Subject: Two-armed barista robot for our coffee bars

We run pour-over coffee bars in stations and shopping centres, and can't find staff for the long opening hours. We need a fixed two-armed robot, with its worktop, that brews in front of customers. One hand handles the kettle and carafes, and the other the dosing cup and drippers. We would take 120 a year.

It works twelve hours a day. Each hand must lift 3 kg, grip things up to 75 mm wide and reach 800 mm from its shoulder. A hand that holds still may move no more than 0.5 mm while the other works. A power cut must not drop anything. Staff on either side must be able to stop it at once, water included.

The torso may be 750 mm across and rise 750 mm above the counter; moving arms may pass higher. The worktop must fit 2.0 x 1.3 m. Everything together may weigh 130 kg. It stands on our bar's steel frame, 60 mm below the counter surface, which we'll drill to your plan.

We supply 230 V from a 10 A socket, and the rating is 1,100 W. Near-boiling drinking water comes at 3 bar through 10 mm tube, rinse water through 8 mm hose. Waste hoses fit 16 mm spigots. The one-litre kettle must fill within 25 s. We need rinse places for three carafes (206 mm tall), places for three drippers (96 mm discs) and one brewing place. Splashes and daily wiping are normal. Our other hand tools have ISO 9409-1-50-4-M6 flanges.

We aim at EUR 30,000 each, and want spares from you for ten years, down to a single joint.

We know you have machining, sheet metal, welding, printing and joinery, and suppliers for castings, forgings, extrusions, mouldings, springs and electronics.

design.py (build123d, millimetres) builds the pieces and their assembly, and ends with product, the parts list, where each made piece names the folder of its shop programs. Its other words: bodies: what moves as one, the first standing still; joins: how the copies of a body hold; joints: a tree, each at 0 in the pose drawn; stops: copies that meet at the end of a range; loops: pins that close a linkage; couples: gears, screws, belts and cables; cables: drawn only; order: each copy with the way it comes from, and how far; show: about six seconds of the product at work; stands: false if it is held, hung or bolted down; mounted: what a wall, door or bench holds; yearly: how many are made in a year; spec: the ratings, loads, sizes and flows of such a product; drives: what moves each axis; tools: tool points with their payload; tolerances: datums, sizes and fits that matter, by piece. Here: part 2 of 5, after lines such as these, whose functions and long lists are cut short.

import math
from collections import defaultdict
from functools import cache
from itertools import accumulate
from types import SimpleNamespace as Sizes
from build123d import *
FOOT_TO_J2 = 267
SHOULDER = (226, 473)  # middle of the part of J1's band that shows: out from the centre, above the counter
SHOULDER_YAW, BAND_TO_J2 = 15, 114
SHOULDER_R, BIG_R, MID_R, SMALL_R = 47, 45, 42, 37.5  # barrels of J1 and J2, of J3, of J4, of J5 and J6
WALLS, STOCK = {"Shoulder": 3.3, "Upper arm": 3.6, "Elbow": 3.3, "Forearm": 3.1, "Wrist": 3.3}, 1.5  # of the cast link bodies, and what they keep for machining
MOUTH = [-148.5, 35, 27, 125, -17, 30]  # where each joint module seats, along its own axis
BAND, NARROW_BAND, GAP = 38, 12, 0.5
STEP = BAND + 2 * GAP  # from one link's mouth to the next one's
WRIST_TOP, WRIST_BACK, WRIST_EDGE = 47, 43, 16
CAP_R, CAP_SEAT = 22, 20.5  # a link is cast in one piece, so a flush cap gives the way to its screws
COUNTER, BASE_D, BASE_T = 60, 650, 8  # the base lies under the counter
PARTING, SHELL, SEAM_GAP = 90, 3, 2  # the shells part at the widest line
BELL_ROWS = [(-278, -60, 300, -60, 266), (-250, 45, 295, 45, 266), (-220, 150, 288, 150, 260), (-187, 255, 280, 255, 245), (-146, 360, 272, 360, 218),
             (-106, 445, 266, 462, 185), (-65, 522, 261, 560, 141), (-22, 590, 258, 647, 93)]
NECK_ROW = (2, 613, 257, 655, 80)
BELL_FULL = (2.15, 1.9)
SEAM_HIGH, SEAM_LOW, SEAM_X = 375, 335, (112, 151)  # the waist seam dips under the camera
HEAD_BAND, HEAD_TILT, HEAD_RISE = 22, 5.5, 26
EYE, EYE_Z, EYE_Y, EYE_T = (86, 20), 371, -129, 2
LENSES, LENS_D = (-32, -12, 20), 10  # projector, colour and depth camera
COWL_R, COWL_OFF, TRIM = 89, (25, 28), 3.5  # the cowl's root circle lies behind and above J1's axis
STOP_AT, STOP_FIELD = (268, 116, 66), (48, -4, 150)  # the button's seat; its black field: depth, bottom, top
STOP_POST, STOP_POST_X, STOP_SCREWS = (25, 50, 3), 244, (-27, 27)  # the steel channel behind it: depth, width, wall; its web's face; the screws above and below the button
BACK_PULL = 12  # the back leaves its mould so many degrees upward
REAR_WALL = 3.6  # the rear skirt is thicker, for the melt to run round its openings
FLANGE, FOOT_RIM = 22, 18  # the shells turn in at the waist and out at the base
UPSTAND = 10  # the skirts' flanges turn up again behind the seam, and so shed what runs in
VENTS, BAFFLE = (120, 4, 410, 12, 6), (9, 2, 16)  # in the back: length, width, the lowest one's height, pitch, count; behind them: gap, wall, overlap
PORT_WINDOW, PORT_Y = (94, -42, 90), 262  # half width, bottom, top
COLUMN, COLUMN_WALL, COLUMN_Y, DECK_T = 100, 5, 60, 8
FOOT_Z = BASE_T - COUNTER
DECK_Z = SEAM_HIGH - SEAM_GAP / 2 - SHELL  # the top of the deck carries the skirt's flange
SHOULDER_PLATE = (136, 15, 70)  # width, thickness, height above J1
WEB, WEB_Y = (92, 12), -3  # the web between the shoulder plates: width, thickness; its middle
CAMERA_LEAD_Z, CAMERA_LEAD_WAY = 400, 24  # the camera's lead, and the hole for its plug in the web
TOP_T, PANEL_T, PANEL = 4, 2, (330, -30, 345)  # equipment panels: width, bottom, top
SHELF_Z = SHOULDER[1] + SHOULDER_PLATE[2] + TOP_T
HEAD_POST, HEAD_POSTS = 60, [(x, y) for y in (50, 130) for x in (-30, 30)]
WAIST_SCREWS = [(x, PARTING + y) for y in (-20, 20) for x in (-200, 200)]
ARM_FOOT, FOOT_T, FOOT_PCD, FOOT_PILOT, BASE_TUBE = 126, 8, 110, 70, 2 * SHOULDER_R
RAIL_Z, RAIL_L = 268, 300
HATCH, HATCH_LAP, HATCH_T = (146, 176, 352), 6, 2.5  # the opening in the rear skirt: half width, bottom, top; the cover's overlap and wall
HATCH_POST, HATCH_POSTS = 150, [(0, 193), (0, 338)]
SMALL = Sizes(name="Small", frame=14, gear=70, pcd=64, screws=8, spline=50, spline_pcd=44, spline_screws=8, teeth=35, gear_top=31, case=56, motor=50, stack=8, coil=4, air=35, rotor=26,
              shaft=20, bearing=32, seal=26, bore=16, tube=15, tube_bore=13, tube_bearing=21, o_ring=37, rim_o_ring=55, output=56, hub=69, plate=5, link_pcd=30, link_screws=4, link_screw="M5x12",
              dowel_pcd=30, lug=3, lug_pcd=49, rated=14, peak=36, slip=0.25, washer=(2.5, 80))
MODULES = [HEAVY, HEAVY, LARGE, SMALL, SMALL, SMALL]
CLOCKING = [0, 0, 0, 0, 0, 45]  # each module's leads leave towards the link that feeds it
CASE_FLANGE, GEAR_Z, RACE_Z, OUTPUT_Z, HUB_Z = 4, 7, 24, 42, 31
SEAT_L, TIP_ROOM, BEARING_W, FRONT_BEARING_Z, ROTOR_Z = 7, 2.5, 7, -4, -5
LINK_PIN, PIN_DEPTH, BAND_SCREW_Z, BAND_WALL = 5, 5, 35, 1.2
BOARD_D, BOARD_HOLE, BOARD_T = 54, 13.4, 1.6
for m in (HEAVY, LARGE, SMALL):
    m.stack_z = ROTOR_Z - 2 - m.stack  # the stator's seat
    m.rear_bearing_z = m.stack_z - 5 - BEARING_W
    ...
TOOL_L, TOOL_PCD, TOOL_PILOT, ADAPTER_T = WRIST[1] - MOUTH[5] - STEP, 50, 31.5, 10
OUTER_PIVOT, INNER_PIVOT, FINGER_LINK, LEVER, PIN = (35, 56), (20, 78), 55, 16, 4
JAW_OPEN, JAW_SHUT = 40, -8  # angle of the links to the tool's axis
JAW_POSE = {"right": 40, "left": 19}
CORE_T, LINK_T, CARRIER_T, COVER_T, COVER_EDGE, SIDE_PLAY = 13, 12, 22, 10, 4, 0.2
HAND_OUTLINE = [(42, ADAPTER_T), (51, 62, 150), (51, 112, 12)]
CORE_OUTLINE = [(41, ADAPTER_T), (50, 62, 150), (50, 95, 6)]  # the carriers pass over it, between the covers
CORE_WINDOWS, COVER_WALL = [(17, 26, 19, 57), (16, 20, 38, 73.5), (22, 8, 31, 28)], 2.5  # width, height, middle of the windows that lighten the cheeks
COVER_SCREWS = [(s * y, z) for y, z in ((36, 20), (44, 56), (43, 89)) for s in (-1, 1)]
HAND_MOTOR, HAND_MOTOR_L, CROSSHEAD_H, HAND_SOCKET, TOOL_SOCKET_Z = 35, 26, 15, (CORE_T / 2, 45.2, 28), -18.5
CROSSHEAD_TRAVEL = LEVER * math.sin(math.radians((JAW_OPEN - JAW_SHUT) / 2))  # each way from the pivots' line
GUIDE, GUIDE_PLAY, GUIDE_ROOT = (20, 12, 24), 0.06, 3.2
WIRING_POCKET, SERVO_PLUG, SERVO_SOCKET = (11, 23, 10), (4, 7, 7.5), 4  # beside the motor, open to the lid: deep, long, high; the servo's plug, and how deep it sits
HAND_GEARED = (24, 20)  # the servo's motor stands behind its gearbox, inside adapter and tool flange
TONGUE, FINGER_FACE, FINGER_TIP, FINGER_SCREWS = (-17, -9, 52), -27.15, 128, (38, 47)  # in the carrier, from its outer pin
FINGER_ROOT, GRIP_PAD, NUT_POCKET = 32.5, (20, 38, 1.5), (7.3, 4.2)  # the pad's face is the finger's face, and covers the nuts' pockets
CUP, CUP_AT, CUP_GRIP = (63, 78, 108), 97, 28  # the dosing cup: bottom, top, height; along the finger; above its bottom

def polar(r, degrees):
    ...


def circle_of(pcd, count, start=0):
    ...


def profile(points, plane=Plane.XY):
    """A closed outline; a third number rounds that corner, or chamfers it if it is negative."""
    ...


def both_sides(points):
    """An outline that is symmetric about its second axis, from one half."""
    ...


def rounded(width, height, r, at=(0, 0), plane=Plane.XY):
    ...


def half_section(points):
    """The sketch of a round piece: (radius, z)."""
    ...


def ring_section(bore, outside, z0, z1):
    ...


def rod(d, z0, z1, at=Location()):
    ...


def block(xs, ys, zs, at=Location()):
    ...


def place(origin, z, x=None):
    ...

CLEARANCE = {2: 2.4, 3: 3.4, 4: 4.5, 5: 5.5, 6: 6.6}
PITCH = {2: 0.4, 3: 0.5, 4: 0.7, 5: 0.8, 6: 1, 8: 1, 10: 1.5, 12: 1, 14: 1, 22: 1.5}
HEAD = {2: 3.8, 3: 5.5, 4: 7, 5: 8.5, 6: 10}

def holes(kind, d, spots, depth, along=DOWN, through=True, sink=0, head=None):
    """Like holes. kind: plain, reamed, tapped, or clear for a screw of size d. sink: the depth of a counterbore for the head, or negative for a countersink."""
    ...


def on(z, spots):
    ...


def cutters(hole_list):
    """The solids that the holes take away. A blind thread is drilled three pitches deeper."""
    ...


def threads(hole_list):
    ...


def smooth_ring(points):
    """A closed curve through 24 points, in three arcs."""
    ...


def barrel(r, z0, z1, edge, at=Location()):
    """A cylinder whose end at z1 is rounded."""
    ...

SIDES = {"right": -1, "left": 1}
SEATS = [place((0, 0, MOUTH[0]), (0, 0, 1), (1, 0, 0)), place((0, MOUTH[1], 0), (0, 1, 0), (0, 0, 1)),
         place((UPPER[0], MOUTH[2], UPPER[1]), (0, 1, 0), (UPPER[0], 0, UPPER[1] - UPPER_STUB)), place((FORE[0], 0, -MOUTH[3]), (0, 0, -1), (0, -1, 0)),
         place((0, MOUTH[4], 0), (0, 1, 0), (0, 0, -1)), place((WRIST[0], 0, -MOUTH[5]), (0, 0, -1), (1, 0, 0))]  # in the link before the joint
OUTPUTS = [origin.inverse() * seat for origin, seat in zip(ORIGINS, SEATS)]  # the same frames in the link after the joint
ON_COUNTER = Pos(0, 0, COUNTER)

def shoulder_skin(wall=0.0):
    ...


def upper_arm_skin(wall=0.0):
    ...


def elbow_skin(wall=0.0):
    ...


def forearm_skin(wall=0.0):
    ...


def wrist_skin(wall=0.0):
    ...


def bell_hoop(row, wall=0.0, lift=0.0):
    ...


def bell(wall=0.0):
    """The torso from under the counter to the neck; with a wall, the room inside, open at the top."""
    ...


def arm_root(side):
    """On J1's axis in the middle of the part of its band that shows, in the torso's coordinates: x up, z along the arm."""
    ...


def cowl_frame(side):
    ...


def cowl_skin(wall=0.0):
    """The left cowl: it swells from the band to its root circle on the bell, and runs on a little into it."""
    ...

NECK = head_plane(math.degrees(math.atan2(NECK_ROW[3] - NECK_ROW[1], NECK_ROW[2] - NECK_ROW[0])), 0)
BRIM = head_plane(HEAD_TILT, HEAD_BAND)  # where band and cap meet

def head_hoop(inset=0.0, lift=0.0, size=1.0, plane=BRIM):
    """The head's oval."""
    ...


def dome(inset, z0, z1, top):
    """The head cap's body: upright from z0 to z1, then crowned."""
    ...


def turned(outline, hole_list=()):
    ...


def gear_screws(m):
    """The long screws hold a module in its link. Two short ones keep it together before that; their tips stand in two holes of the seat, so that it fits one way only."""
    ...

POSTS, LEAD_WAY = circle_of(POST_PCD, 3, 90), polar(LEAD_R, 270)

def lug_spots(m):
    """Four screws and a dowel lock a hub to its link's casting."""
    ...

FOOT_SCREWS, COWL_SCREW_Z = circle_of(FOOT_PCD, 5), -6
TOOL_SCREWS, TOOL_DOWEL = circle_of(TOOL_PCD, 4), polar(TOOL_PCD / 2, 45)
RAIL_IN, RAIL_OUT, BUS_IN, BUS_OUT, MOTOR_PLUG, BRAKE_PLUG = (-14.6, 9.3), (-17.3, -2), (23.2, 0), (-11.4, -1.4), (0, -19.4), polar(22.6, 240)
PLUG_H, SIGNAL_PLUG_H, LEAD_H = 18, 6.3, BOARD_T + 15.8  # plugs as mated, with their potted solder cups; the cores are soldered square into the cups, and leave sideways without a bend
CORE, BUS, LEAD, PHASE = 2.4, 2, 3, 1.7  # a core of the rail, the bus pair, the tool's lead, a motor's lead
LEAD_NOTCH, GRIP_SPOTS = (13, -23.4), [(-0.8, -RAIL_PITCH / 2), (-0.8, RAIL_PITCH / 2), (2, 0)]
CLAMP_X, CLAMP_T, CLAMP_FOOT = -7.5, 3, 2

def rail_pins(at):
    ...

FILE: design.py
def make_lead_clamp():
    """Held by one of the board's screws. The two cores that come in click into it before their plug, and the bus pair is laced to them."""
    x0, x1, (y0, y1), post = CLAMP_X - CLAMP_T / 2, CLAMP_X + CLAMP_T / 2, (y for _, y in rail_pins(RAIL_IN)), POSTS[0][1]
    with BuildPart() as clamp:
        extrude(profile([(x0, y0 - 2.2), (x1, y0 - 2.2), (x1, post - 4.5, 1), (3.2, post - 3.2, 2), (3.2, post + 3.2, 2), (x0, post + 1.5, 3)], Plane.XY.offset(BOARD_T)), CLAMP_FOOT, (0, 0, 1))
        extrude(profile([(y0 - 2.2, BOARD_T), (post - 3, BOARD_T), (y1 + 2.2, LEAD_H - 3), (y1 + 2.2, LEAD_H + 2, 0.5), (y0 - 2.2, LEAD_H + 2, 0.5)], sideways(x0)), CLAMP_T, (1, 0, 0))
        for y in (y0, y1):
            add([rod(CORE, x0, x1, place((0, y, LEAD_H), (1, 0, 0))), block((x0, x1), (y - 0.9, y + 0.9), (LEAD_H, LEAD_H + 2))], mode=Mode.SUBTRACT)
        add(cutters(holes("clear", 3, on(BOARD_T + CLAMP_FOOT, POSTS[:1]), CLAMP_FOOT)), mode=Mode.SUBTRACT)
    return clamp.part


GRIP_TOP = BOARD_T + 2.5


def board_bush():
    r = BOARD_HOLE / 2 + 0.1
    return [(0, 0), (r, 0, -0.4), (r, BOARD_T), (r + 0.6, BOARD_T), (r + 0.6, GRIP_TOP, -0.5), (0, GRIP_TOP)]


def make_lead_grip():
    """Lines the board's hole and holds the leads that go out, so that their twist reaches no plug."""
    return turned(board_bush(), [h for d, p in zip((CORE, CORE, BUS), GRIP_SPOTS) for h in holes("plain", d, on(GRIP_TOP, [p]), GRIP_TOP)])


# J6's slip ring floats between two rubber rings, 2.3 clear of the output tube: it tilts to follow the tube's run-out, and pulls out with the board.
SLIP_RING, SLIP_STUB, DRIVER_T = (8.4, 20), (4, 6), 4  # its case and its rotor's stub: across, long
SLIP_FACE = GRIP_TOP - SLIP_RING[1]
SLIP_END = SLIP_FACE - SLIP_STUB[1]


def make_slip_ring_bush():
    """Holds the case in the board's hole, in place of the grip."""
    return turned(board_bush(), holes("plain", SLIP_RING[0] - 0.2, [(0, 0, GRIP_TOP)], GRIP_TOP))


def make_slip_ring_case():
    r, bore = SLIP_RING[0] / 2, SLIP_STUB[0] / 2 + 0.05
    return turned([(0, GRIP_TOP), (r, GRIP_TOP, -0.4), (r, SLIP_FACE, -0.4), (bore, SLIP_FACE), (bore, 0), (0, 0)])


def make_slip_ring_rotor():
    r = SLIP_STUB[0] / 2
    return turned([(0, -0.05), (r, -0.05), (r, SLIP_END, -0.4), (0, SLIP_END)])


def slip_ring_driver():
    return disc(SMALL.tube_bore + 0.3), SLIP_END + 0.5, DRIVER_T, [disc(SLIP_STUB[0] - 0.4)], []


def make_slip_ring_driver():
    """A soft ring that grips the rotor's stub and the output tube's bore, drawn as cut."""
    return plate(*slip_ring_driver())


BODIES_OF = {"Shoulder": (shoulder_skin, 184), "Upper arm": (upper_arm_skin, 65), "Elbow": (elbow_skin, 65), "Forearm": (forearm_skin, 77),
             "Wrist": (wrist_skin, 56.5)}  # skin, height of the cap's collar over the joint before
BARRELS = [SHOULDER_R, SHOULDER_R, BIG_R, MID_R, SMALL_R, SMALL_R]
CAP_GROOVE = (2 * CAP_R + 1.1, 1.5, 3.5)  # across; from, to over the collar's floor


def link_bores(name):
    """(diameter, from, to) of the bores for the hub, about the joint before, and for the next joint's module."""
    k = list(BODIES_OF).index(name)
    hub, module, mouth = MODULES[k], MODULES[k + 1], NARROW_BAND + 2 * GAP if name == "Wrist" else STEP
    inlet = [(hub.gear + 1, mouth, HUB_Z)] * (mouth < HUB_Z) + [(hub.hub + 0.04, mouth, hub.hub_top)]
    return inlet, [(module.case + 0.04, 0, -SEAT_L - 2)]


def link_holes_of(name):
    """The threads and the dowel's hole in the lugs behind the hub, and the module's threads in the seat."""
    k = list(BODIES_OF).index(name)
    hub, (screws, dowel), seat = MODULES[k], lug_spots(MODULES[k]), SEATS[k + 1] * Rot(Z=CLOCKING[k + 1])
    spots = lambda at, z, places: [tuple((at * Pos(*p, z)).position) for p in places]
    inward, deep, seated, (long, short) = tuple(Plane(OUTPUTS[k]).z_dir), hub.lug_top - hub.hub_top, tuple(-Plane(seat).z_dir), gear_screws(MODULES[k + 1])
    return [*holes("tapped", hub.lug, spots(OUTPUTS[k], hub.hub_top, screws), deep, inward), *holes("reamed", LINK_PIN + 0.02, spots(OUTPUTS[k], hub.hub_top, dowel), deep, inward),
            *holes("tapped", 3, spots(seat, 0, long), SEAT_L, seated), *holes("clear", 3, spots(seat, 0, short), TIP_ROOM, seated, False)]


def link_lugs(k):
    m, r = MODULES[k], MODULES[k].lug_pcd / 2
    lugs = [(x, y, 2 * m.lug + 1) for x, y in lug_spots(m)[0]] + [(x, y, LINK_PIN + 3) for x, y in lug_spots(m)[1]]
    outline = lambda w: profile([(r - w / 2, -w / 2, w / 2 - 0.1), (BARRELS[k] - 0.5, -w / 2), (BARRELS[k] - 0.5, w / 2), (r - w / 2, w / 2, w / 2 - 0.1)], Plane.XY.offset(m.hub_top - 2))
    return [Solid.extrude(outline(w), (0, 0, m.lug_top - m.hub_top + 2)).moved(OUTPUTS[k] * Rot(Z=math.degrees(math.atan2(y, x)))) for x, y, w in lugs]


def make_link_body(name, cast=False, drilled=True):
    """The next module seats in the casting itself. cast: as it leaves the sand, with stock in its bores and on its seat, and the cap's opening closed, except in the forearm."""
    k = list(BODIES_OF).index(name)
    (skin, floor), inlet, outlet, hub, stock, lugs = BODIES_OF[name], OUTPUTS[k], SEATS[k + 1], MODULES[k], STOCK * cast, link_lugs(k)
    collars = [rod(2 * BARRELS[k + 1] + 1, -SEAT_L, 2, outlet), rod(2 * CAP_R + 8, floor, floor + 38, inlet), rod(2 * BARRELS[k] + 1, STEP - 2, hub.hub_top + 3, inlet)]
    with BuildPart() as body:
        add(skin())
        add(skin(WALLS[name]).cut(*collars, *lugs), mode=Mode.SUBTRACT)
        add(rod(hub.hub - 5, 0, hub.hub_top + 3.5, inlet).cut(*lugs), mode=Mode.SUBTRACT)
        if name == "Wrist":  # its web keeps clear of the last band
            add(rod(2 * SMALL_R + 2, 0, STEP, outlet), mode=Mode.SUBTRACT)
        if cast:
            add(rod(2 * BARRELS[k + 1] - 1, -1, stock, outlet))
        if cast and name == "Forearm":  # a little stock on the skin, so that the cap's bore cleans up to its edge
            add(skin().moved(Pos(0, 0.25, -0.25)) & rod(2 * CAP_R + 1, floor + 1, floor + 38, inlet))
        for at, bores, way in zip((inlet, outlet), link_bores(name), (1, -1)):
            add([rod(d - 2 * stock, z0 - 2 * way, z1 - way * stock, at) for d, z0, z1 in bores], mode=Mode.SUBTRACT)
        if name == "Forearm" or not cast:
            add(rod(2 * (CAP_SEAT - stock), floor - 1, floor + 40, inlet), mode=Mode.SUBTRACT)
        if not cast:
            add([rod(d, floor + CAP_GROOVE[1], floor + top, inlet) for d, top in ((2 * CAP_R, 40), (CAP_GROOVE[0], CAP_GROOVE[2]))], mode=Mode.SUBTRACT)
        if drilled and not cast:
            add(cutters(link_holes_of(name)), mode=Mode.SUBTRACT)
    return body.part


def make_service_cap(name):
    """Cut from the link's own skin. It seats on the groove's floor; three barbs on slit lengths of its rim click in, ramped both ways so that a blade lifts it out."""
    skin, floor = BODIES_OF[name]
    inlet, r, low, high = OUTPUTS[list(BODIES_OF).index(name)], CAP_R - 0.25, floor + CAP_GROOVE[1] + 0.05, floor + CAP_GROOVE[2] + 0.15
    with BuildPart() as cap:
        add(rod(2 * r, low, floor + 40, inlet))
        add(skin(), mode=Mode.INTERSECT)
        add(skin(2.5) & rod(2 * r - 3, floor, floor + 40, inlet), mode=Mode.SUBTRACT)
        for at in (inlet * Rot(Z=angle) for angle in (90, 210, 330)):
            add(block((r - 4.5, r + 1), (-10, 10), (high + 0.1, high + 0.9), at), mode=Mode.SUBTRACT)
            extrude(half_section([(r - 0.5, low), (r + 0.1, low), (r + 0.7, high - 0.8), (r - 0.1, high), (r - 0.5, high)]).moved(at), 2, both=True)
        if name == "Wrist":  # this one stands proud
            add(barrel(r - 0.5, WRIST_TOP - 1, WRIST_TOP + 3, 2.8, Rot(X=-90)))
    return cap.part


# ---- Gripper. Flat pieces lie in the plane of y and z, x thick.
def sideways(x):
    return Plane.YZ.offset(x)


def across(x, spots):
    return [(x, *p) for p in spots]


PIVOTS = [(s * y, z) for y, z in (OUTER_PIVOT, INNER_PIVOT) for s in (-1, 1)]
CORE_SCREWS, ADAPTER_SCREWS = [(-30, 37), (30, 37)], [(x, y) for x in (-CORE_T / 2, CORE_T / 2) for y in (-27, 27)]
MOTOR_FACE = ADAPTER_T + HAND_MOTOR_L
CROSSHEAD_STOPS = [OUTER_PIVOT[1] + s * (CROSSHEAD_TRAVEL + CROSSHEAD_H / 2) for s in (-1, 1)]


def gripper_adapter():
    outline = [(13, ADAPTER_T), (SMALL_R, ADAPTER_T, -1), (SMALL_R, 0, -0.5), (TOOL_PILOT / 2 - 0.02, 0), (TOOL_PILOT / 2 - 0.02, -3, -0.5), (13, -3)]
    return outline, [*holes("clear", 6, on(ADAPTER_T, TOOL_SCREWS[::2]), ADAPTER_T, sink=6.2), *holes("clear", 4, on(0, ADAPTER_SCREWS), ADAPTER_T, (0, 0, 1), sink=4.5),
                     *holes("reamed", 6.03, on(0, [TOOL_DOWEL]), 6, (0, 0, 1), False)]


def make_gripper_adapter():
    return turned(*gripper_adapter())


def core_holes(s):
    """s = 1: the half with the threads and the socket; -1: its lid."""
    inward, outward = (-s, 0, 0), (s, 0, 0)
    return [*holes("reamed", PIN - 0.02 * s, across(s * LINK_T / 2 + s * SIDE_PLAY, PIVOTS), CORE_T - LINK_T / 2 - SIDE_PLAY, outward),
            *holes("tapped", 3, across(s * CORE_T, COVER_SCREWS[:2]), CORE_T, inward), *holes("tapped", 3, across(s * CORE_T, COVER_SCREWS[2:]), CORE_T - LINK_T / 2 - SIDE_PLAY, inward),
            *(holes("tapped", 3, across(s * CORE_T, CORE_SCREWS), CORE_T, inward) if s > 0 else holes("clear", 3, across(s * CORE_T, CORE_SCREWS), CORE_T, inward, sink=4)),
            *holes("tapped", 4, on(ADAPTER_T, [p for p in ADAPTER_SCREWS if p[0] * s > 0]), 7.5, (0, 0, 1), False),
            *(holes("tapped", 8, [HAND_SOCKET], 11, (0, -1, 0)) if s > 0 else [])]


def make_gripper_core(s, drilled=True):
    """One of the two cheeks between which the linkage runs; together they hold the motor and guide the crosshead."""
    low, high, half, pillar = *CROSSHEAD_STOPS, HAND_MOTOR / 2 + 0.1, 9
    foot, head, clear, (deep, long, tall) = low - 3, high + GUIDE[2] - CROSSHEAD_H, high + GUIDE_ROOT, WIRING_POCKET
    with BuildPart() as core:
        extrude(profile(both_sides(CORE_OUTLINE), sideways(0)), CORE_T, (s, 0, 0))
        extrude(profile([(-60, low), (60, low), (60, 120), (5, 120), (5, 92, 6), (pillar, 82, 6), (pillar, clear, 1), (-pillar, clear, 1), (-pillar, 82, 6), (-5, 92, 6), (-5, 120), (-60, 120)],
                        sideways(0)), LINK_T / 2 + SIDE_PLAY, (s, 0, 0), mode=Mode.SUBTRACT)
        extrude(profile([(-half, 0), (half, 0), (half, MOTOR_FACE + 0.1, 3), (-half, MOTOR_FACE + 0.1, 3)], sideways(0)), CORE_T, (s, 0, 0), mode=Mode.SUBTRACT)
        extrude(rounded(7, 16, 3, (0, foot), sideways(0)), 3.5, (s, 0, 0), mode=Mode.SUBTRACT)  # the lead screw's way
        extrude(rounded(GUIDE[1] + GUIDE_PLAY, head - foot, 3, (0, (foot + head) / 2), sideways(0)), GUIDE[0] / 2 + SIDE_PLAY, (s, 0, 0), mode=Mode.SUBTRACT)
        if s > 0:
            extrude(rounded(long, tall, 3, (HAND_SOCKET[1] - 10 - long / 2, HAND_SOCKET[2]), sideways(0)), deep, (s, 0, 0), mode=Mode.SUBTRACT)
        extrude([rounded(w, h, 3, (side * y, z), sideways(0)) for w, h, y, z in CORE_WINDOWS for side in (-1, 1)
                 if not (s > 0 and side > 0 and z == HAND_SOCKET[2])], CORE_T, (s, 0, 0), mode=Mode.SUBTRACT)
        if drilled:
            add(cutters(core_holes(s)), mode=Mode.SUBTRACT)
    return core.part


def cover_holes():
    return holes("clear", 3, across(CORE_T + COVER_T, COVER_SCREWS), COVER_T, (-1, 0, 0), sink=3.5)


def cover_notch():
    return rounded(14, 16, 4, (0, ADAPTER_T), sideways(CORE_T + COVER_T))


def make_gripper_cover(drilled=True):
    motor = HAND_MOTOR / 2 + 2
    with BuildPart() as cover:
        extrude(profile(both_sides([(HAND_OUTLINE[0][0], ADAPTER_T + 0.2, 6), *HAND_OUTLINE[1:]]), sideways(CORE_T)), COVER_T, (1, 0, 0))
        fillet(cover.edges().group_by(Axis.X)[-1], COVER_EDGE)
        extrude(profile(both_sides([(motor, 0), (motor, 26, 5), (38, 30, 6), (38, 106, 6)]), sideways(CORE_T)), HAND_MOTOR / 2 + 0.2 - CORE_T, (1, 0, 0), mode=Mode.SUBTRACT)
        extrude(rounded(76, 74, 6, (0, 69), sideways(CORE_T)), COVER_T - COVER_WALL, (1, 0, 0), mode=Mode.SUBTRACT)
        extrude(cover_notch(), 2.5, (-1, 0, 0), mode=Mode.SUBTRACT)
        if drilled:
            add(cutters(cover_holes()), mode=Mode.SUBTRACT)
    return cover.part


NOSE = polar(LEVER, 180 + (JAW_OPEN + JAW_SHUT) / 2)  # square to the tool's axis at half stroke


def link_holes():
    return holes("reamed", PIN + 0.04, across(LINK_T / 2, [(0, 0), (0, FINGER_LINK)]), LINK_T, (-1, 0, 0))


def make_outer_knuckle(drilled=True):
    """Bowed outward; its round nose runs in the crosshead's slot."""
    neck = [(NOSE[0] * t - s * NOSE[1] * 2.2 / LEVER, NOSE[1] * t + s * NOSE[0] * 2.2 / LEVER) for s, t in ((-1, 0.4), (-1, 1), (1, 1), (1, 0.4))]
    outline = [(-3, -7, 3), (11, -7, 5), (25, 15, 7), (5, FINGER_LINK + 14, 5.5), (-8, FINGER_LINK + 3, 5.5), (11, 17, 4), (5, 7, 4), (-4, 7, 3), (*neck[0], 2.2), *neck[1:3], (*neck[3], 2.2)]
    with BuildPart() as knuckle:
        extrude(profile(outline, sideways(-LINK_T / 2)), LINK_T, (1, 0, 0))
        add(rod(8, -LINK_T / 2, LINK_T / 2, place((0, *NOSE), (1, 0, 0))))
        fillet([e for e in knuckle.edges().filter_by(Axis.X) if abs(math.dist(tuple(e.center())[1:], NOSE) - 4) < 0.01 and math.hypot(*e.center()) < LEVER - 2], 2.1)
        if drilled:
            add(cutters(link_holes()), mode=Mode.SUBTRACT)
    return knuckle.part


def make_inner_link(drilled=True):
    with BuildPart() as link:
        with BuildSketch(sideways(-LINK_T / 2)):
            with Locations((0, FINGER_LINK / 2)):
                SlotCenterToCenter(FINGER_LINK, 10, rotation=90)
        extrude(amount=LINK_T)
        if drilled:
            add(cutters(link_holes()), mode=Mode.SUBTRACT)
    return link.part


CARRIER_PINS = [(0, 0), (INNER_PIVOT[0] - OUTER_PIVOT[0], INNER_PIVOT[1] - OUTER_PIVOT[1])]
FORK_DEPTH = 29


def finger_holes(outside, inside):
    return holes("clear", 4, [(0, outside, z) for z in FINGER_SCREWS], outside - inside, (0, -1, 0))


def carrier_holes():
    return [*holes("reamed", PIN - 0.02, across(CARRIER_T / 2, CARRIER_PINS), CARRIER_T, (-1, 0, 0)),
            *finger_holes(TONGUE[1], TONGUE[0])]


def make_finger_carrier(drilled=True):
    """A fork over both links, with a tongue for the finger."""
    inside, outside, top = TONGUE
    outline = [(0, -12, 6), (10, -2, 6), (outside, 30, 8), (outside, top, 1), (inside, top, 1), (inside, 30.5, 5.2), (-21, 25, 5), (-21, 19, 6)]
    with BuildPart() as carrier:
        extrude(profile(outline, sideways(-CARRIER_T / 2)), CARRIER_T, (1, 0, 0))
        if drilled:
            add(block((-LINK_T / 2 - SIDE_PLAY, LINK_T / 2 + SIDE_PLAY), (-30, 30), (-20, FORK_DEPTH)), mode=Mode.SUBTRACT)
            add(cutters(carrier_holes()), mode=Mode.SUBTRACT)
    return carrier.part


def crosshead_holes():
    return [*holes("clear", 6, [(0, 0, GUIDE[2] - CROSSHEAD_H / 2)], GUIDE[2] - CROSSHEAD_H, through=False), *holes("tapped", 6, [(0, 0, -CROSSHEAD_H / 2)], CROSSHEAD_H, (0, 0, 1))]


def make_crosshead(drilled=True):
    """Its greased block bears the 6.5 N m of a knock on one finger with about 300 N at each end."""
    thick, wide, long = GUIDE
    with BuildPart() as crosshead:
        with BuildSketch(sideways(-LINK_T / 2)):
            RectangleRounded(45, CROSSHEAD_H, 1)
            with Locations((-23, 0), (23, 0)):
                SlotCenterToCenter(10, 8.06, mode=Mode.SUBTRACT)
        extrude(amount=LINK_T)
        extrude(profile(both_sides([(wide / 2, -CROSSHEAD_H / 2), (wide / 2, long - CROSSHEAD_H / 2, 3)]), sideways(0)), thick / 2, both=True)
        fillet([e for e in crosshead.edges().filter_by(Axis.X) if math.dist((abs(e.center().Y), e.center().Z), (wide / 2, CROSSHEAD_H / 2)) < 0.01], GUIDE_ROOT)
        if drilled:
            add(cutters(crosshead_holes()), mode=Mode.SUBTRACT)
    return crosshead.part


FINGER_FLAT = FINGER_FACE + GRIP_PAD[2]


def nut_seats():
    return [place((0, FINGER_FLAT + NUT_POCKET[1], z), (0, -1, 0), (1, 0, 0)) for z in FINGER_SCREWS]


def make_finger(kind):
    """The kettle finger takes the handle on its pad and the carafe's neck in its notch; the cup finger has the cup's own curve."""
    inside, back, top = TONGUE
    pocket = Face(Wire.make_polygon(circle_of(NUT_POCKET[0] / math.cos(math.pi / 6), 6)))
    with BuildPart() as finger:
        extrude(profile([(FINGER_FLAT, FINGER_ROOT, 1.5), (inside, FINGER_ROOT), (inside, top + 0.2), (back, top + 0.2), (back - 2, 72, 30), (back, CUP_AT + 4, 50),
                         (back - 3, FINGER_TIP, 7), (FINGER_FLAT, FINGER_TIP, 5)], sideways(-CARRIER_T / 2)), CARRIER_T, (1, 0, 0))
        chamfer(finger.edges().group_by(Axis.X)[0] + finger.edges().group_by(Axis.X)[-1], 1)
        if kind == "Cup":
            waist, rim = ((CUP[0] + (CUP[1] - CUP[0]) * z / CUP[2]) / 2 for z in (CUP_GRIP, CUP_GRIP + CARRIER_T))
            cup = place((0, -jaw_point(JAW_POSE["left"])[0], CUP_AT), (1, 0, 0), (0, -1, 0))
            revolve(half_section([(0, -CARRIER_T), (rim, -CARRIER_T), (waist, 0), (rim, CARRIER_T), (0, CARRIER_T)]).moved(cup), Axis(cup), mode=Mode.SUBTRACT)
        else:
            add(rod(56, -20, 20, Pos(0, FINGER_FACE - 22, CUP_AT) * Rot(Y=90)), mode=Mode.SUBTRACT)
        add(cutters(finger_holes(inside, FINGER_FLAT)), mode=Mode.SUBTRACT)
        extrude([pocket.moved(at) for at in nut_seats()], NUT_POCKET[1], (0, -1, 0), mode=Mode.SUBTRACT)
    return finger.part


def grip_pad():
    return rounded(*GRIP_PAD[:2], 2), 0, GRIP_PAD[2], [], []


def make_grip_pad():
    return plate(*grip_pad())


def jaw_point(angle):
    z, y = polar(FINGER_LINK, angle)
    return OUTER_PIVOT[0] + y, OUTER_PIVOT[1] + z


def make_dosing_cup():
    r0, r1, h = CUP[0] / 2, CUP[1] / 2, CUP[2]
    return turned([(0, 0), (r0, 0, 3), (r1 - 0.2, h - 3), (r1 + 2, h - 3, 1), (r1 + 2, h, 1), (r1 - 0.8, h), (r0 - 0.8, 0.8, 2.2), (0, 0.8)])


SERVO_PLUG_END = HAND_MOTOR / 2 - SERVO_SOCKET + SERVO_PLUG[1]

def servo_plug():
    (x, _, z), (thick, long, tall) = HAND_SOCKET, SERVO_PLUG
    return block((x - thick / 2, x + thick / 2), (SERVO_PLUG_END - long, SERVO_PLUG_END), (z - tall / 2, z + tall / 2))


def make_hand_motor():
    with BuildPart() as motor:
        add(block((-HAND_MOTOR / 2, HAND_MOTOR / 2), (-HAND_MOTOR / 2, HAND_MOTOR / 2), (ADAPTER_T, MOTOR_FACE)))
        chamfer(motor.edges(), 2)
        add(rod(HAND_GEARED[0], ADAPTER_T - HAND_GEARED[1], ADAPTER_T))
        add([rod(6.1, ADAPTER_T + 6, MOTOR_FACE), servo_plug()], mode=Mode.SUBTRACT)
    return motor.part


def make_lead_screw():
    return turned([(0, ADAPTER_T + 6.1), (3, ADAPTER_T + 6.1), (3, CROSSHEAD_STOPS[1] + 3, -0.6), (0, CROSSHEAD_STOPS[1] + 3)])


PLUG_OUT, PLUG_LEG = 8, 22


def make_angled_plug():
    """M8 socket with its angled plug: the socket goes in along -z, the lead leaves along x."""
    with BuildPart() as plug:
        revolve(half_section([(0, -8), (4, -8), (4, 0), (5.5, 0), (5.5, PLUG_OUT + 5, 2), (0, PLUG_OUT + 5)]), Axis.Z)
        revolve(profile([(0, 0), (PLUG_LEG, 0), (PLUG_LEG, 3), (12, 4.5), (0, 4.5)], Plane.XY.offset(PLUG_OUT)), Axis((0, 0, PLUG_OUT), (1, 0, 0)))
    return plug.part


def make_servo_plug():
    """On the tail of the gripper's socket. It is clicked into the motor's side on the bench, and slides into the wiring pocket with it."""
    with BuildPart() as plug:
        add(servo_plug())
    return plug.part


# ---- Standard parts
def make_washer(bore, outside, t):
    with BuildPart() as washer:
        revolve(ring_section(bore, outside, 0, t), Axis.Z)
    return washer.part


CLINCH = {3: (4.2, 6.3, 1.5), 4: (5.4, 7.9, 2)}  # shank, body, height


def make_clinch_nut(d):
    shank, body, h = CLINCH[d]
    return turned([(d / 2, -0.9), (shank / 2, -0.9), (shank / 2, 0), (body / 2, 0), (body / 2, h), (d / 2, h)])


def make_thin_nut(d, flats, h):
    with BuildPart() as nut:
        with BuildSketch():
            RegularPolygon(flats / 2, 6, major_radius=False)
            Circle(d / 2, mode=Mode.SUBTRACT)
        extrude(amount=h)
    return nut.part


def make_cap_screw(d, length):
    with BuildPart() as screw:
        revolve(half_section([(0, -length), (d / 2, -length), (d / 2, 0), (HEAD[d] / 2, 0), (HEAD[d] / 2, d), (0, d)]), Axis.Z)
        with BuildSketch(Plane.XY.offset(d)):
            RegularPolygon(0.46 * d, 6)
        extrude(amount=-0.55 * d, mode=Mode.SUBTRACT)
    return screw.part


def make_button_screw(d, length):
    with BuildPart() as screw:
        revolve(half_section([(0, -length), (d / 2, -length), (d / 2, 0), (0.95 * d, 0), (0.95 * d, 0.15 * d), (0.65 * d, 0.55 * d, 0.6 * d), (0, 0.55 * d)]), Axis.Z)
        with BuildSketch(Plane.XY.offset(0.55 * d)):
            RegularPolygon(0.36 * d, 6)
        extrude(amount=-0.35 * d, mode=Mode.SUBTRACT)
    return screw.part


def make_countersunk_screw(d, length):
    with BuildPart() as screw:
        revolve(half_section([(0, -length), (d / 2, -length), (d / 2, -0.62 * d), (1.12 * d, 0), (0, 0)]), Axis.Z)
        with BuildSketch():
            RegularPolygon(0.36 * d, 6)
        extrude(amount=-0.4 * d, mode=Mode.SUBTRACT)
    return screw.part


def make_tapping_screw(d, length):
    return turned([(0, -length), (d / 2, 0.8 * d - length), (d / 2, 0), (0.95 * d, 0), (0.95 * d, 0.8 * d, 0.4 * d), (0, 0.8 * d)])


def make_dowel(d, length):
    return turned([(0, 0), (d / 2, 0, -0.4), (d / 2, length, -0.4), (0, length)])


def standoff_threads(d, length, stud):
    return [{"male": True, "d": d, "pitch": PITCH[d], "from": (0, 0, 0), "to": (0, 0, -stud)}, *threads(holes("tapped", d, [(0, 0, length)], 2 * d))]


def make_standoff(d, length, stud):
    with BuildPart() as post:
        with BuildSketch():
            RegularPolygon(HEAD[d] / 2, 6, major_radius=False, rotation=30)
        extrude(amount=length)
        add(rod(d, -stud, 0))
        add(rod(d, length - 2 * d, length), mode=Mode.SUBTRACT)
    return post.part


def beyond_parting(way):
    return block((-500, 500), (PARTING + 0.5 * way, PARTING + 500 * way), (-200, 900))


def waist(way, lift, to):
    """All between the waist seam, lifted, and the height to."""
    dip = [(SEAM_X[1] - 0.4 * lift, SEAM_HIGH + lift, 10), (SEAM_X[0] - 0.4 * lift, SEAM_LOW + lift, 10)] if way < 0 else []
    return Solid.extrude(profile(both_sides([(450, to), (450, SEAM_HIGH + lift), *dip]), Plane.XZ.offset(450)), (0, 900, 0))


def foot_screws(way):
    y0, _, y1, _, half = BELL_ROWS[0]
    deep, n = ((y1 - PARTING) if way > 0 else (PARTING - y0)), BELL_FULL[way > 0]
    spots = [polar(1, angle) for angle in ((15, 62) if way < 0 else (20, 52))]
    return [(s * (half + FOOT_RIM / 2) * x ** (2 / n), PARTING + way * (deep + FOOT_RIM / 2) * y ** (2 / n)) for x, y in spots for s in (-1, 1)]


def stop_field(grow=0.0):
    """The lens-shaped field of the left stop button, right through the wall."""
    deep, low, high = STOP_FIELD
    a, b = Vector(200, PARTING - 2, low - 3 - 1.8 * grow), Vector(200, PARTING - 2, high + 3 + 1.8 * grow)
    arc = Edge.make_three_point_arc(a, (200, PARTING + deep + grow, (low + high) / 2), b)
    return Solid.extrude(Face(Wire([arc, Edge.make_line(b, a)])), (100, 0, 0))


def round_cowl(r):
    return rod(2 * r, -175, 20, cowl_frame("left"))


@cache
def shoulder_openings():
    """Round the cowls' trims, drawn along x with draft for the mould's slides."""
    frame, rim, skin = cowl_frame("left"), [], bell(SHELL / 2)
    for p in circle_of(2 * (COWL_R + TRIM) + 1.4, 24):
        start = (frame * Pos(*p)).position
        rim.append(min((q for q, _ in skin.find_intersection_points(Axis(start, Plane(frame).z_dir))), key=lambda q: (q - start).length))
    apex = sum(rim, Vector()) / 24 - Vector(3000, 0, 0)
    left = Solid.make_loft([smooth_ring([apex + (p - apex) * ((x - apex.X) / (p.X - apex.X)) for p in rim]) for x in (50, 300)], ruled=True)
    return left.mirror(Plane.YZ), left


def eye_recess(grow=0.0):
    """The camera's slot with the scoop under it."""
    (w, h), out = EYE, 40
    return Solid.make_loft([rounded(w + 2 * grow + 0.14 * k, h + 2 * grow + 0.95 * k, 9.9 + grow + 0.15 * k, (0, EYE_Z - 0.45 * k), Plane.XZ.offset(k - EYE_Y - grow)).outer_wire() for k in (0, out)], ruled=True)


def port_well(wall, past):
    """The ports' window, whose wall turns in to 1 before their panel so that no finger passes it."""
    (half, low, high), draft = PORT_WINDOW, math.tan(math.radians(2))
    ends = [(PORT_Y + PANEL_T + 1 + run, wall + draft * run) for run in (-past, 60)]
    return Solid.make_loft([rounded(2 * (half + grow), high - low + 2 * grow, 10 + grow, (0, (low + high) / 2), Plane.XZ.offset(-y)).outer_wire() for y, grow in ends], ruled=True)


def hatch_way(grow=0.0):
    """The hatch's opening, drawn to the rear with draft."""
    (half, low, high), draft = HATCH, math.tan(math.radians(2))
    ends = [(y, grow + draft * (y - 260)) for y in (180, 320)]
    return Solid.make_loft([rounded(2 * (half + wide), high - low + 2 * wide, 16 + wide, (0, (low + high) / 2), Plane.XZ.offset(-y)).outer_wire() for y, wide in ends], ruled=True)


HATCH_SEAT = COLUMN_Y + COLUMN / 2 + PANEL_T + HATCH_POST


def make_hatch():
    """Breaker, fuses and safety relay lie behind it. Its rim lies on the skirt, and two screws hold it on its posts"""
    along = lambda x, z: place((x, HATCH_SEAT, z), (0, 1, 0))
    with BuildPart() as hatch:
        add(hatch_way(HATCH_LAP))
        add(bell(-HATCH_T), mode=Mode.INTERSECT)
        add(bell(-0.15).cut(*(rod(13, 0, 60, along(*p)) for p in HATCH_POSTS)), mode=Mode.SUBTRACT)
        add([rod(d, z, 60, along(*p)) for p in HATCH_POSTS for d, z in ((CLEARANCE[4], -1), (HEAD[4] + 1, 3))], mode=Mode.SUBTRACT)
    return hatch.part


def skirt_forms(way):
    """The skirt's outer body, the room that the core leaves in it, and what the cavity's steel leaves open."""
    foot = Solid.extrude(Face(bell_hoop(BELL_ROWS[0], -FOOT_RIM, FOOT_Z - BELL_ROWS[0][1])), (0, 0, SHELL))
    upstand = bell(FLANGE - SHELL) & waist(way, UPSTAND - SEAM_GAP / 2, 300)
    outer = ((bell() & waist(way, -SEAM_GAP / 2, FOOT_Z + 1)) + foot + upstand) & beyond_parting(way)
    room = (bell(SHELL if way < 0 else REAR_WALL) & waist(way, -SEAM_GAP / 2 - SHELL, -100)) + (bell(FLANGE) & waist(way, UPSTAND + 5, 0))
    if way < 0:
        return outer, room, []
    return outer, room.fuse(stop_field(), stop_field().mirror(Plane.YZ)) - port_well(SHELL, 0), [port_well(0, 5), hatch_way()]


def skirt_holes(way):
    return [*holes("clear", 4, on(FOOT_Z + SHELL, foot_screws(way)), SHELL), *holes("clear", 4, on(DECK_Z + SHELL, [p for p in WAIST_SCREWS if (p[1] - PARTING) * way > 0]), SHELL)]


def chest_forms(way):
    outer = bell() & waist(way, SEAM_GAP / 2, 800) & beyond_parting(way)
    if way < 0:
        outer -= block((-100, 100), (-300, outer.bounding_box().min.Y + 2), (0, 800))  # a land for the gate
        room = (bell(SHELL) & waist(way, SEAM_GAP / 2 + SHELL, 800)) + (bell(FLANGE - SHELL - 1) & waist(way, 20, 300))
        return outer, room - eye_recess(SHELL), [eye_recess(), Solid.extrude(rounded(EYE[0] - 7, EYE[1] - 7, 6, (0, EYE_Z), Plane.XZ.offset(-EYE_Y + 1)), (0, SHELL + 2, 0))]
    length, width, low, pitch, count = VENTS
    return outer, bell(SHELL), [Solid.extrude(rounded(length, width, 1.9, (0, low + pitch * k), Plane.XZ.offset(-230)), (0, *polar(80, BACK_PULL))) for k in range(count)]


def make_vent_baffle():
    """Bonded inside the back by its two ribs. Air passes over and under it; a splash runs down it onto the skirt's flange, outside the upstand."""
    (length, _, low, pitch, count), (gap, wall, lap) = VENTS, BAFFLE
    behind = lambda half, more: block((-half, half), (200, 300), (low - lap / 2 - more, low + pitch * count + lap + more))
    with BuildPart() as baffle:
        add(behind(length / 2 + 10, 0))
        add(bell(SHELL + 0.15), mode=Mode.INTERSECT)
        add(bell(SHELL + gap + wall), mode=Mode.SUBTRACT)
        add(behind(length / 2 + 6, 1) - bell(SHELL + gap), mode=Mode.SUBTRACT)
    return baffle.part


def chest_holes():
    """The heads of the skirt's screws locate the chest."""
    return holes("plain", 7.4, on(SEAM_HIGH + SEAM_GAP / 2, [p for p in WAIST_SCREWS if p[1] < PARTING]), SHELL, (0, 0, 1))


def make_shell_bracket(way):
    """Bonded inside the chest or the back; two of the head's posts hold it down on the top plate."""
    with BuildPart() as bracket:
        add(block((-38, 38), (PARTING + 30 * way, PARTING + 200 * way), (SHELF_Z, SHELF_Z + 18)))
        add(bell(SHELL + 0.15), mode=Mode.INTERSECT)
        add(bell(SHELL + 4) & block((-40, 40), (-100, 300), (SHELF_Z + SHELL, SHELF_Z + 20)), mode=Mode.SUBTRACT)
        add(cutters(holes("clear", 4, on(SHELF_Z + SHELL, HEAD_POSTS), SHELL)), mode=Mode.SUBTRACT)
    return bracket.part


def make_skirt(way):
    outer, room, openings = skirt_forms(way)
    with BuildPart() as skirt:
        add(outer)
        add([room, *openings], mode=Mode.SUBTRACT)
        add(cutters(skirt_holes(way)), mode=Mode.SUBTRACT)
    return skirt.part


def make_chest(way):
    outer, room, openings = chest_forms(way)
    with BuildPart() as chest:
        add(outer)
        add(room, mode=Mode.SUBTRACT)
        add([*openings, *shoulder_openings()], mode=Mode.SUBTRACT)
        if way < 0:
            add(cutters(chest_holes()), mode=Mode.SUBTRACT)
    return chest.part


def handed(part, side):
    """The left piece as it is, or its mirror image for the right."""
    with BuildPart() as piece:
        add(part)
        if side == "right":
            mirror(about=Plane.YZ, mode=Mode.REPLACE)
    return piece.part


# One screw from behind holds a cowl; without it the cowl slides 25 up the shoulder, and chest and back come off round the arms
COWL_SCREW, COWL_COLLAR = BAND_TO_J2 + MOUTH[0] + COWL_SCREW_Z, BASE_TUBE / 2 + 4


@cache
def left_cowl():
    root, seat = arm_root("left"), BAND_TO_J2 + MOUTH[0]
    with BuildPart() as cowl:
        add(cowl_skin())
        collar, web, boss = rod(2 * COWL_COLLAR, seat - 11, seat + 4, root), rod(4 * COWL_R, seat + 1.5, seat + 4, root), rod(11, 40, 100, root * place((0, 0, COWL_SCREW), (0, -1, 0)))
        add(cowl_skin(2.5) - collar - web - boss, mode=Mode.SUBTRACT)
        add(round_cowl(COWL_R), mode=Mode.INTERSECT)
        add(bell(5), mode=Mode.SUBTRACT)
        add([rod(BASE_TUBE + 0.4, -100, 0, root), rod(2 * SHOULDER_R + 1, seat - 0.5, 0, root)], mode=Mode.SUBTRACT)
        add([c.moved(root) for c in cutters(holes("clear", 3, [(0, -COWL_COLLAR - 50, COWL_SCREW)], 54, (0, 1, 0), sink=50))], mode=Mode.SUBTRACT)
    return cowl.part


def make_cowl(side):
    return handed(left_cowl(), side)


def make_cowl_trim(side):
    """The dark ring between cowl and chest."""
    with BuildPart() as trim:
        add(round_cowl(COWL_R + TRIM - 0.3) - rod(2 * COWL_R + 0.2, -180, 30, cowl_frame("left")))
        add(bell(-0.8), mode=Mode.INTERSECT)
        add(bell(4.5), mode=Mode.SUBTRACT)
    return handed(trim.part, side)


def make_stop_bezel(side):
    """Its pedestal is screwed to the stop's post, so that a blow on the button goes to the base plate. It stands free in the rear skirt's notch, and its rim laps behind the skirt."""
    button, foot = place(STOP_AT, (1, 0, 0), (0, 0, 1)), STOP_POST_X - STOP_AT[0]
    with BuildPart() as bezel:
        add((stop_field(-0.6) & bell(-0.2)) + (stop_field(7) & bell(REAR_WALL + 0.6)))
        add(bell(REAR_WALL + 2.8), mode=Mode.SUBTRACT)
        add(rod(37, foot, 0, button))
        add(Solid.extrude(rounded(2 * STOP_SCREWS[1] + 14, 14, 6.9), (0, 0, -foot)).moved(button * Pos(0, 0, foot)) & bell(1.5))
        add([rod(22.4, -12, 1, button), rod(31, foot, -5, button), *(rod(3.2, foot, foot + 12, button * Pos(u, 0)) for u in STOP_SCREWS)], mode=Mode.SUBTRACT)
        add(beyond_parting(1), mode=Mode.INTERSECT)
    return handed(bezel.part, side)


STOP_POST_TOP = STOP_AT[2] + STOP_SCREWS[1] + 10


def stop_post_holes():
    """For the button's contacts and the bezel's screws."""
    return [h for d, spots in ((30, [0]), (CLEARANCE[4], STOP_SCREWS)) for h in holes("plain", d, [(0, 0, STOP_AT[2] + u) for u in spots], STOP_POST[2], (0, 1, 0))]


def make_stop_post():
    """Welded on the base plate. Its web's outer face lies at y = 0, and its legs point along y. A palm's 250 N bend it with about 40 MPa"""
    deep, wide, wall = STOP_POST
    with BuildPart() as post:
        with BuildSketch(Plane.XY.offset(FOOT_Z)):
            Rectangle(wide, deep, align=(Align.CENTER, Align.MIN))
            with Locations((0, wall)):
                Rectangle(wide - 2 * wall, deep, align=(Align.CENTER, Align.MIN), mode=Mode.SUBTRACT)
        extrude(amount=STOP_POST_TOP - FOOT_Z)
        add(cutters(stop_post_holes()), mode=Mode.SUBTRACT)
    return post.part


STOP_THREAD = [{"male": male, "d": 22, "pitch": 1.5, "from": (0, 0, -5), "to": (0, 0, -14)} for male in (True, False)]


def make_stop_button():
    return turned([(0, -14), (11, -14), (11, 0), (14.5, 0), (14.5, 5), (9, 5), (9, 12), (15, 12), (15, 22, 4), (0, 24)])


def make_stop_contacts():
    with BuildPart() as contacts:
        revolve(half_section([(11, -5), (14.5, -5), (14.5, -16), (0, -16), (0, -14.5), (11, -14.5)]), Axis.Z)
        add(block((-10, 10), (-10, 10), (-42, -16)))
    return contacts.part


def eye_window():
    return rounded(EYE[0] - 0.4, EYE[1] - 0.4, 9.7), 0, EYE_T, [disc(LENS_D + 0.2, (x, 0)) for x in LENSES], []


def make_eye_window():
    return plate(*eye_window())


def make_eye_glass():
    return turned([(0, 0), (LENS_D / 2, 0), (LENS_D / 2, EYE_T, -0.3), (0, EYE_T)])


HEAD_SEAT_Z = SHELF_Z + SHELL + HEAD_POST
LIGHT_BOARD, LIGHT_SCREWS, LIGHT_AT = (46, 22), [(-18, 0), (18, 0)], NECK.location * Pos(0, 88, 6)
LAMP_AT = NECK.location * place((0, 4.7, 10), (0, -1, 0))
CATCH_Y, CATCH_DROP = PARTING - NECK_ROW[0], 12


def make_head_band():
    """The black ring under the cap, with the floor that closes the neck."""
    with BuildPart() as band:
        loft([Face(head_hoop(2, 0.1, plane=NECK)), Face(head_hoop(2))], ruled=True)
        loft([Face(head_hoop(4.5, 2.1, plane=NECK)), Face(head_hoop(4.5, 0.5))], ruled=True, mode=Mode.SUBTRACT)
        for x, y in HEAD_POSTS:
            add(rod(13, HEAD_SEAT_Z, 680, Pos(x, y)) & block((-99, 99), (0, 260), (-40, 1.5), NECK.location))
        add([rod(6, -4.5, 0, LIGHT_AT * Pos(*p)) for p in LIGHT_SCREWS])
        add([rod(1.7, -7, 0, LIGHT_AT * Pos(*p)) for p in LIGHT_SCREWS], mode=Mode.SUBTRACT)
        add(cutters(holes("clear", 4, on(HEAD_SEAT_Z + 40, HEAD_POSTS), 40, sink=37)), mode=Mode.SUBTRACT)
        add([rod(3.15, -1, 5, LAMP_AT), rod(4.4, -3, 0, LAMP_AT), rod(9, -1, 3, NECK.location * Pos(0, 175))], mode=Mode.SUBTRACT)  # the lamp's seat, the cable's way
        for s in (-1, 1):  # a groove in each wall for the cap's catch
            add(block((s * (NECK_ROW[4] - 10), s * (NECK_ROW[4] - 3.3)), (CATCH_Y - 5, CATCH_Y + 5), (-CATCH_DROP - 0.5, 3.6 - CATCH_DROP), BRIM.location), mode=Mode.SUBTRACT)
    return band.part


def make_head_cap():
    r = NECK_ROW[4] - 4.8
    with BuildPart() as cap:
        add(dome(-1, 0, 4, HEAD_RISE))
        loft([Face(head_hoop(4.8, -1.5)), Face(head_hoop(4.8, 1))], ruled=True)
        add(dome(7, -3, 2.5, HEAD_RISE - 2.5), mode=Mode.SUBTRACT)
        for s in (-1, 1):  # two catches click 0.8 into the band, and their ramps let go to a pull
            catch = [(r - 1.5, 0), (r - 0.2, 0), (r - 0.2, 4 - CATCH_DROP), (r + 1.1, 2.7 - CATCH_DROP), (r - 0.2, -CATCH_DROP), (r - 1.5, -CATCH_DROP)]
            extrude(profile([(s * x, z) for x, z in catch], Plane.XZ.offset(-CATCH_Y)).moved(BRIM.location), 4, both=True)
    return cap.part


def make_light_board():
    with BuildPart() as board:
        with BuildSketch():
            RectangleRounded(*LIGHT_BOARD, 2)
            with Locations(*LIGHT_SCREWS):
                Circle(1.2, mode=Mode.SUBTRACT)
        extrude(amount=BOARD_T)
    return board.part


def make_lamp():
    with BuildPart() as lamp:
        revolve(half_section([(0, 0), (1.9, 0), (1.9, 1), (1.5, 1), (1.5, 5.2, 1.4), (0, 5.2)]), Axis.Z)
        add([block((x - 0.25, x + 0.25), (-0.25, 0.25), (-4, 0)) for x in (-1.25, 1.25)])
    return lamp.part


# ---- Frame. Flat pieces are drawn where they lie, from the counter.
def plate(outline, z, t, openings=(), hole_list=()):
    with BuildPart() as piece:
        extrude(outline.moved(Pos(0, 0, z)), t, (0, 0, 1))
        if openings:
            extrude([opening.moved(Pos(0, 0, z)) for opening in openings], t, (0, 0, 1), mode=Mode.SUBTRACT)
        if hole_list:
            add(cutters(hole_list), mode=Mode.SUBTRACT)
    return piece.part


def disc(d, at=(0, 0)):
    return Face(Wire.make_circle(d / 2)).moved(Pos(*at))


BASE_Y, PORT_FEET, EARTH_STUDS = 11, [(-86, PORT_Y - 14), (86, PORT_Y - 14)], [(-120, 200), (-160, 170)]
BAR_BOLTS = [(x, BASE_Y + y) for x, y in circle_of(600, 2, 180)] + [(-130, -150), (130, -150)]  # M10, from below through the bar's frame
COLUMN_BOLTS = [(x, COLUMN_Y + y) for y in (-80, 80) for x in (-80, 80)]  # likewise: they lead the arms' moment from the column's foot into that frame


def base_plate():
    """It closes the torso from below: every lead comes in through the port panel."""
    tapped = [*foot_screws(-1), *foot_screws(1), *PORT_FEET, *EARTH_STUDS]
    return disc(BASE_D, (0, BASE_Y)), -COUNTER, BASE_T, [], [*holes("tapped", 4, on(FOOT_Z, tapped), BASE_T), *holes("tapped", 10, on(FOOT_Z, BAR_BOLTS + COLUMN_BOLTS), BASE_T)]


def make_base_plate():
    return plate(*base_plate())


PANEL_SCREWS = [(x, z) for z in (80, 334) for x in (-25, 25)]


def column_holes():
    return [h for way, d, spots in ((-1, 5, PANEL_SCREWS), (1, 5, PANEL_SCREWS), (1, 4, HATCH_POSTS))
            for h in holes("tapped", d, [(x, COLUMN_Y + way * COLUMN / 2, z) for x, z in spots], COLUMN_WALL, (0, -way, 0))]


def make_column():
    with BuildPart() as column:
        with BuildSketch(Plane.XY.offset(FOOT_Z)), Locations((0, COLUMN_Y)):
            RectangleRounded(COLUMN, COLUMN, 2 * COLUMN_WALL)
            RectangleRounded(COLUMN - 2 * COLUMN_WALL, COLUMN - 2 * COLUMN_WALL, COLUMN_WALL, mode=Mode.SUBTRACT)
        extrude(amount=DECK_Z - DECK_T - FOOT_Z)
        add(cutters(column_holes()), mode=Mode.SUBTRACT)
    return column.part


def foot_frame(side):
    """On the shoulder plate's outer face."""
    return arm_root(side) * Pos(0, 0, BAND_TO_J2 - FOOT_TO_J2)


LOW_SCREWS, HIGH_SCREWS, PLATE_DOWELS = (-54, 0, 54), (-45, 45), (-27, 27)
WEB_LOW_SCREWS, WEB_HIGH_SCREWS, WEB_DOWELS = ([(x, WEB_Y) for x in row] for row in ((-36, 36), (-18, 0, 18), (-20, 20)))
BRACKET_SCREWS, BRACKET_Y = [(-20, -22), (20, -22)], EYE_Y + 30


def on_plates(spots):
    """Where places along the middle of the shoulder plates' edges lie, seen from above."""
    return [tuple((foot_frame(side) * Pos(0, y, -SHOULDER_PLATE[1] / 2)).position)[:2] for side in SIDES for y in spots]


def deck():
    outline = profile(both_sides([(80, -40, 15), (110, PARTING - 34, 20), (205, PARTING - 34, 8), (205, PARTING + 34, 8)]))
    return outline, DECK_Z - DECK_T, DECK_T, [disc(CLEARANCE[6], p) for p in on_plates(LOW_SCREWS) + WEB_LOW_SCREWS] + [disc(50, (0, COLUMN_Y))], [
        *holes("tapped", 4, on(DECK_Z, WAIST_SCREWS + BRACKET_SCREWS), DECK_T), *holes("reamed", 6.05, on(DECK_Z, on_plates(PLATE_DOWELS) + WEB_DOWELS), DECK_T)]


def make_deck():
    return plate(*deck())


def shoulder_plate_holes():
    _, t, top = SHOULDER_PLATE
    low = DECK_Z - SHOULDER[1]
    return [*holes("tapped", 5, on(0, FOOT_SCREWS), t), *holes("tapped", 6, [(low, y, -t / 2) for y in LOW_SCREWS], 14, (1, 0, 0), False),
            *holes("reamed", 5.98, [(low, y, -t / 2) for y in PLATE_DOWELS], 10, (1, 0, 0), False), *holes("tapped", 5, [(top, y, -t / 2) for y in HIGH_SCREWS], 10, (-1, 0, 0), False)]


def make_shoulder_plate(drilled=True):
    w, t, top = SHOULDER_PLATE
    low = DECK_Z - SHOULDER[1]
    return plate(rounded(top - low, w, 3, ((top + low) / 2, 0)), -t, t, [disc(FOOT_PILOT + 0.04)], shoulder_plate_holes() if drilled else ())


def shoulder_web_holes():
    return [*holes("tapped", 6, on(DECK_Z, WEB_LOW_SCREWS), 14, (0, 0, 1), False), *holes("reamed", 5.98, on(DECK_Z, WEB_DOWELS), 10, (0, 0, 1), False),
            *holes("tapped", 4, on(SHELF_Z - TOP_T, WEB_HIGH_SCREWS), 10, through=False)]


def make_shoulder_web(drilled=True):
    """It braces the top plate on the deck, so that the shoulder plates don't sway sideways under the arms."""
    width, t = WEB
    with BuildPart() as web:
        with BuildSketch(Plane.XZ.offset(-WEB_Y - t / 2)):
            with Locations((0, DECK_Z)):
                RectangleRounded(width, SHELF_Z - TOP_T - DECK_Z, 3, align=(Align.CENTER, Align.MIN))
            with Locations((0, CAMERA_LEAD_Z)):
                Circle(CAMERA_LEAD_WAY / 2, mode=Mode.SUBTRACT)
        extrude(amount=t)
        if drilled:
            add(cutters(shoulder_web_holes()), mode=Mode.SUBTRACT)
    return web.part


def top_plate():
    """The web's screws are countersunk: the chest's bracket slides over them."""
    outline = profile(both_sides([(66, -16, 8), (92, 100, 8), (50, 145, 8)]))
    return outline, SHELF_Z - TOP_T, TOP_T, [disc(CLEARANCE[5], p) for p in on_plates(HIGH_SCREWS)], [
        *holes("tapped", 4, on(SHELF_Z, HEAD_POSTS), TOP_T), *holes("clear", 4, on(SHELF_Z, WEB_HIGH_SCREWS), TOP_T, sink=-1)]


def make_top_plate():
    return plate(*top_plate())


# Equipment stands on the panels: x to the right as one faces the panel, y up, z out of the panel's face
def panel_frame(way):
    return ON_COUNTER * place((0, COLUMN_Y + way * (COLUMN / 2 + PANEL_T), 0), (0, way, 0), (-way, 0, 0))


UNITS = {"Arm supply": ((124, 225, 41), (90, 170)), "Arm controller": ((120, 170, 50), (90, 140)), "Network switch": ((100, 62, 26), (70, 0))}  # sizes, screw pattern
SUPPLY_Z, CONTROL_Z, SWITCH_Z, UNIT_X = 222, 95, 15, 102
UNITS_AT = {-1: [("Arm supply", (-UNIT_X, SUPPLY_Z)), ("Arm supply", (UNIT_X, SUPPLY_Z)), ("Network switch", (UNIT_X, SWITCH_Z))], 1: [("Arm controller", (x, CONTROL_Z)) for x in (-UNIT_X, UNIT_X)]}
RAIL_SCREWS = [(-RAIL_L / 2 + 8, RAIL_Z), (RAIL_L / 2 - 8, RAIL_Z)]
RAIL_UNITS = {"Breaker": (36, 80, 66), "Earth block": (18, 60, 42), "Logic supply": (52, 90, 58), "Safety relay": (22.5, 99, 90), "Contactor": (45, 70, 75), "Terminal block": (36, 60, 42)}
RAIL_AT = [("Breaker", -118), ("Earth block", -88), ("Logic supply", -50), ("Terminal block", -3), ("Safety relay", 30), ("Contactor", 67), ("Contactor", 114)]  # along the torso's x


def unit_screws(name):
    w, h = UNITS[name][1]
    return [(-w / 2, -h / 2), (w / 2, h / 2)] + [(-w / 2, h / 2), (w / 2, -h / 2)] * bool(h)


def unit_holes(name):
    return holes("tapped", 4, on(0, unit_screws(name)), 6, (0, 0, 1), False)


def panel(way):
    w, low, high = PANEL
    screws = [disc(CLEARANCE[4], (x + u, y + v)) for name, (x, y) in UNITS_AT[way] for u, v in unit_screws(name)] + [disc(CLEARANCE[4], p) for p in HATCH_POSTS * (way > 0)]
    return rounded(w, high - low, 10, (0, (low + high) / 2)), -PANEL_T, PANEL_T, [disc(CLEARANCE[5], p) for p in PANEL_SCREWS] + screws, holes("plain", CLINCH[4][0], on(0, RAIL_SCREWS * (way > 0)), PANEL_T)


def make_panel(way):
    return plate(*panel(way))


def make_unit(name):
    """A bought box with its terminals along the lower edge"""
    w, h, t = UNITS[name][0]
    with BuildPart() as unit:
        add(block((-w / 2, w / 2), (-h / 2, h / 2), (0, t)))
        add(block((8 - w / 2, w / 2 - 8), (-h / 2, 12 - h / 2), (t - 10, t)), mode=Mode.SUBTRACT)
        with Locations((0, 8, t)), GridLocations(10, 0, 7, 1):
            Box(4, 0.5 * h, 3, mode=Mode.SUBTRACT)  # vents
        add(cutters(unit_holes(name)), mode=Mode.SUBTRACT)
    return unit.part


def make_rail():
    """Top-hat rail, EN 60715, 35 x 7.5."""
    with BuildPart() as rail:
        extrude(profile(both_sides([(13.5, 0), (13.5, 6.5), (17.5, 6.5), (17.5, 7.5), (12.5, 7.5), (12.5, 1)]), Plane.YZ), RAIL_L / 2, both=True)
        add(cutters(holes("clear", 4, [(x, 0, 1) for x, _ in RAIL_SCREWS], 1)), mode=Mode.SUBTRACT)
    return rail.part


def make_rail_unit(name):
    w, h, t = RAIL_UNITS[name]
    hook = [(17.55, 7.5), (17.55, 6.4), (17, 6.4), (17.8, 3), (19.4, 3), (19.4, 16), (20.6, 16), (20.6, 3)]
    with BuildPart() as unit:
        extrude(profile(both_sides([*hook, (h / 2, 3), (h / 2, 0.7 * t), (22, 0.7 * t), (22, t)]), Plane.YZ), w / 2, both=True)
    return unit.part


CAMERA, CAMERA_SCREWS = (90, 25, 26), [(-22.5, EYE_Z + 10), (22.5, EYE_Z + 10)]
BRACKET = (60, 2, 18, 87)  # width, thickness, height, reach
CAMERA_SOCKET = (0, EYE_Z + 9.5)


def plug_notch():
    """The way for the camera's USB plug through the bracket."""
    return rounded(18, 20, 2, (CAMERA_SOCKET[0], CAMERA_SOCKET[1] + 6))


def camera_holes():
    return holes("tapped", 3, [(x, BRACKET_Y, z) for x, z in CAMERA_SCREWS], 5, (0, -1, 0), False)
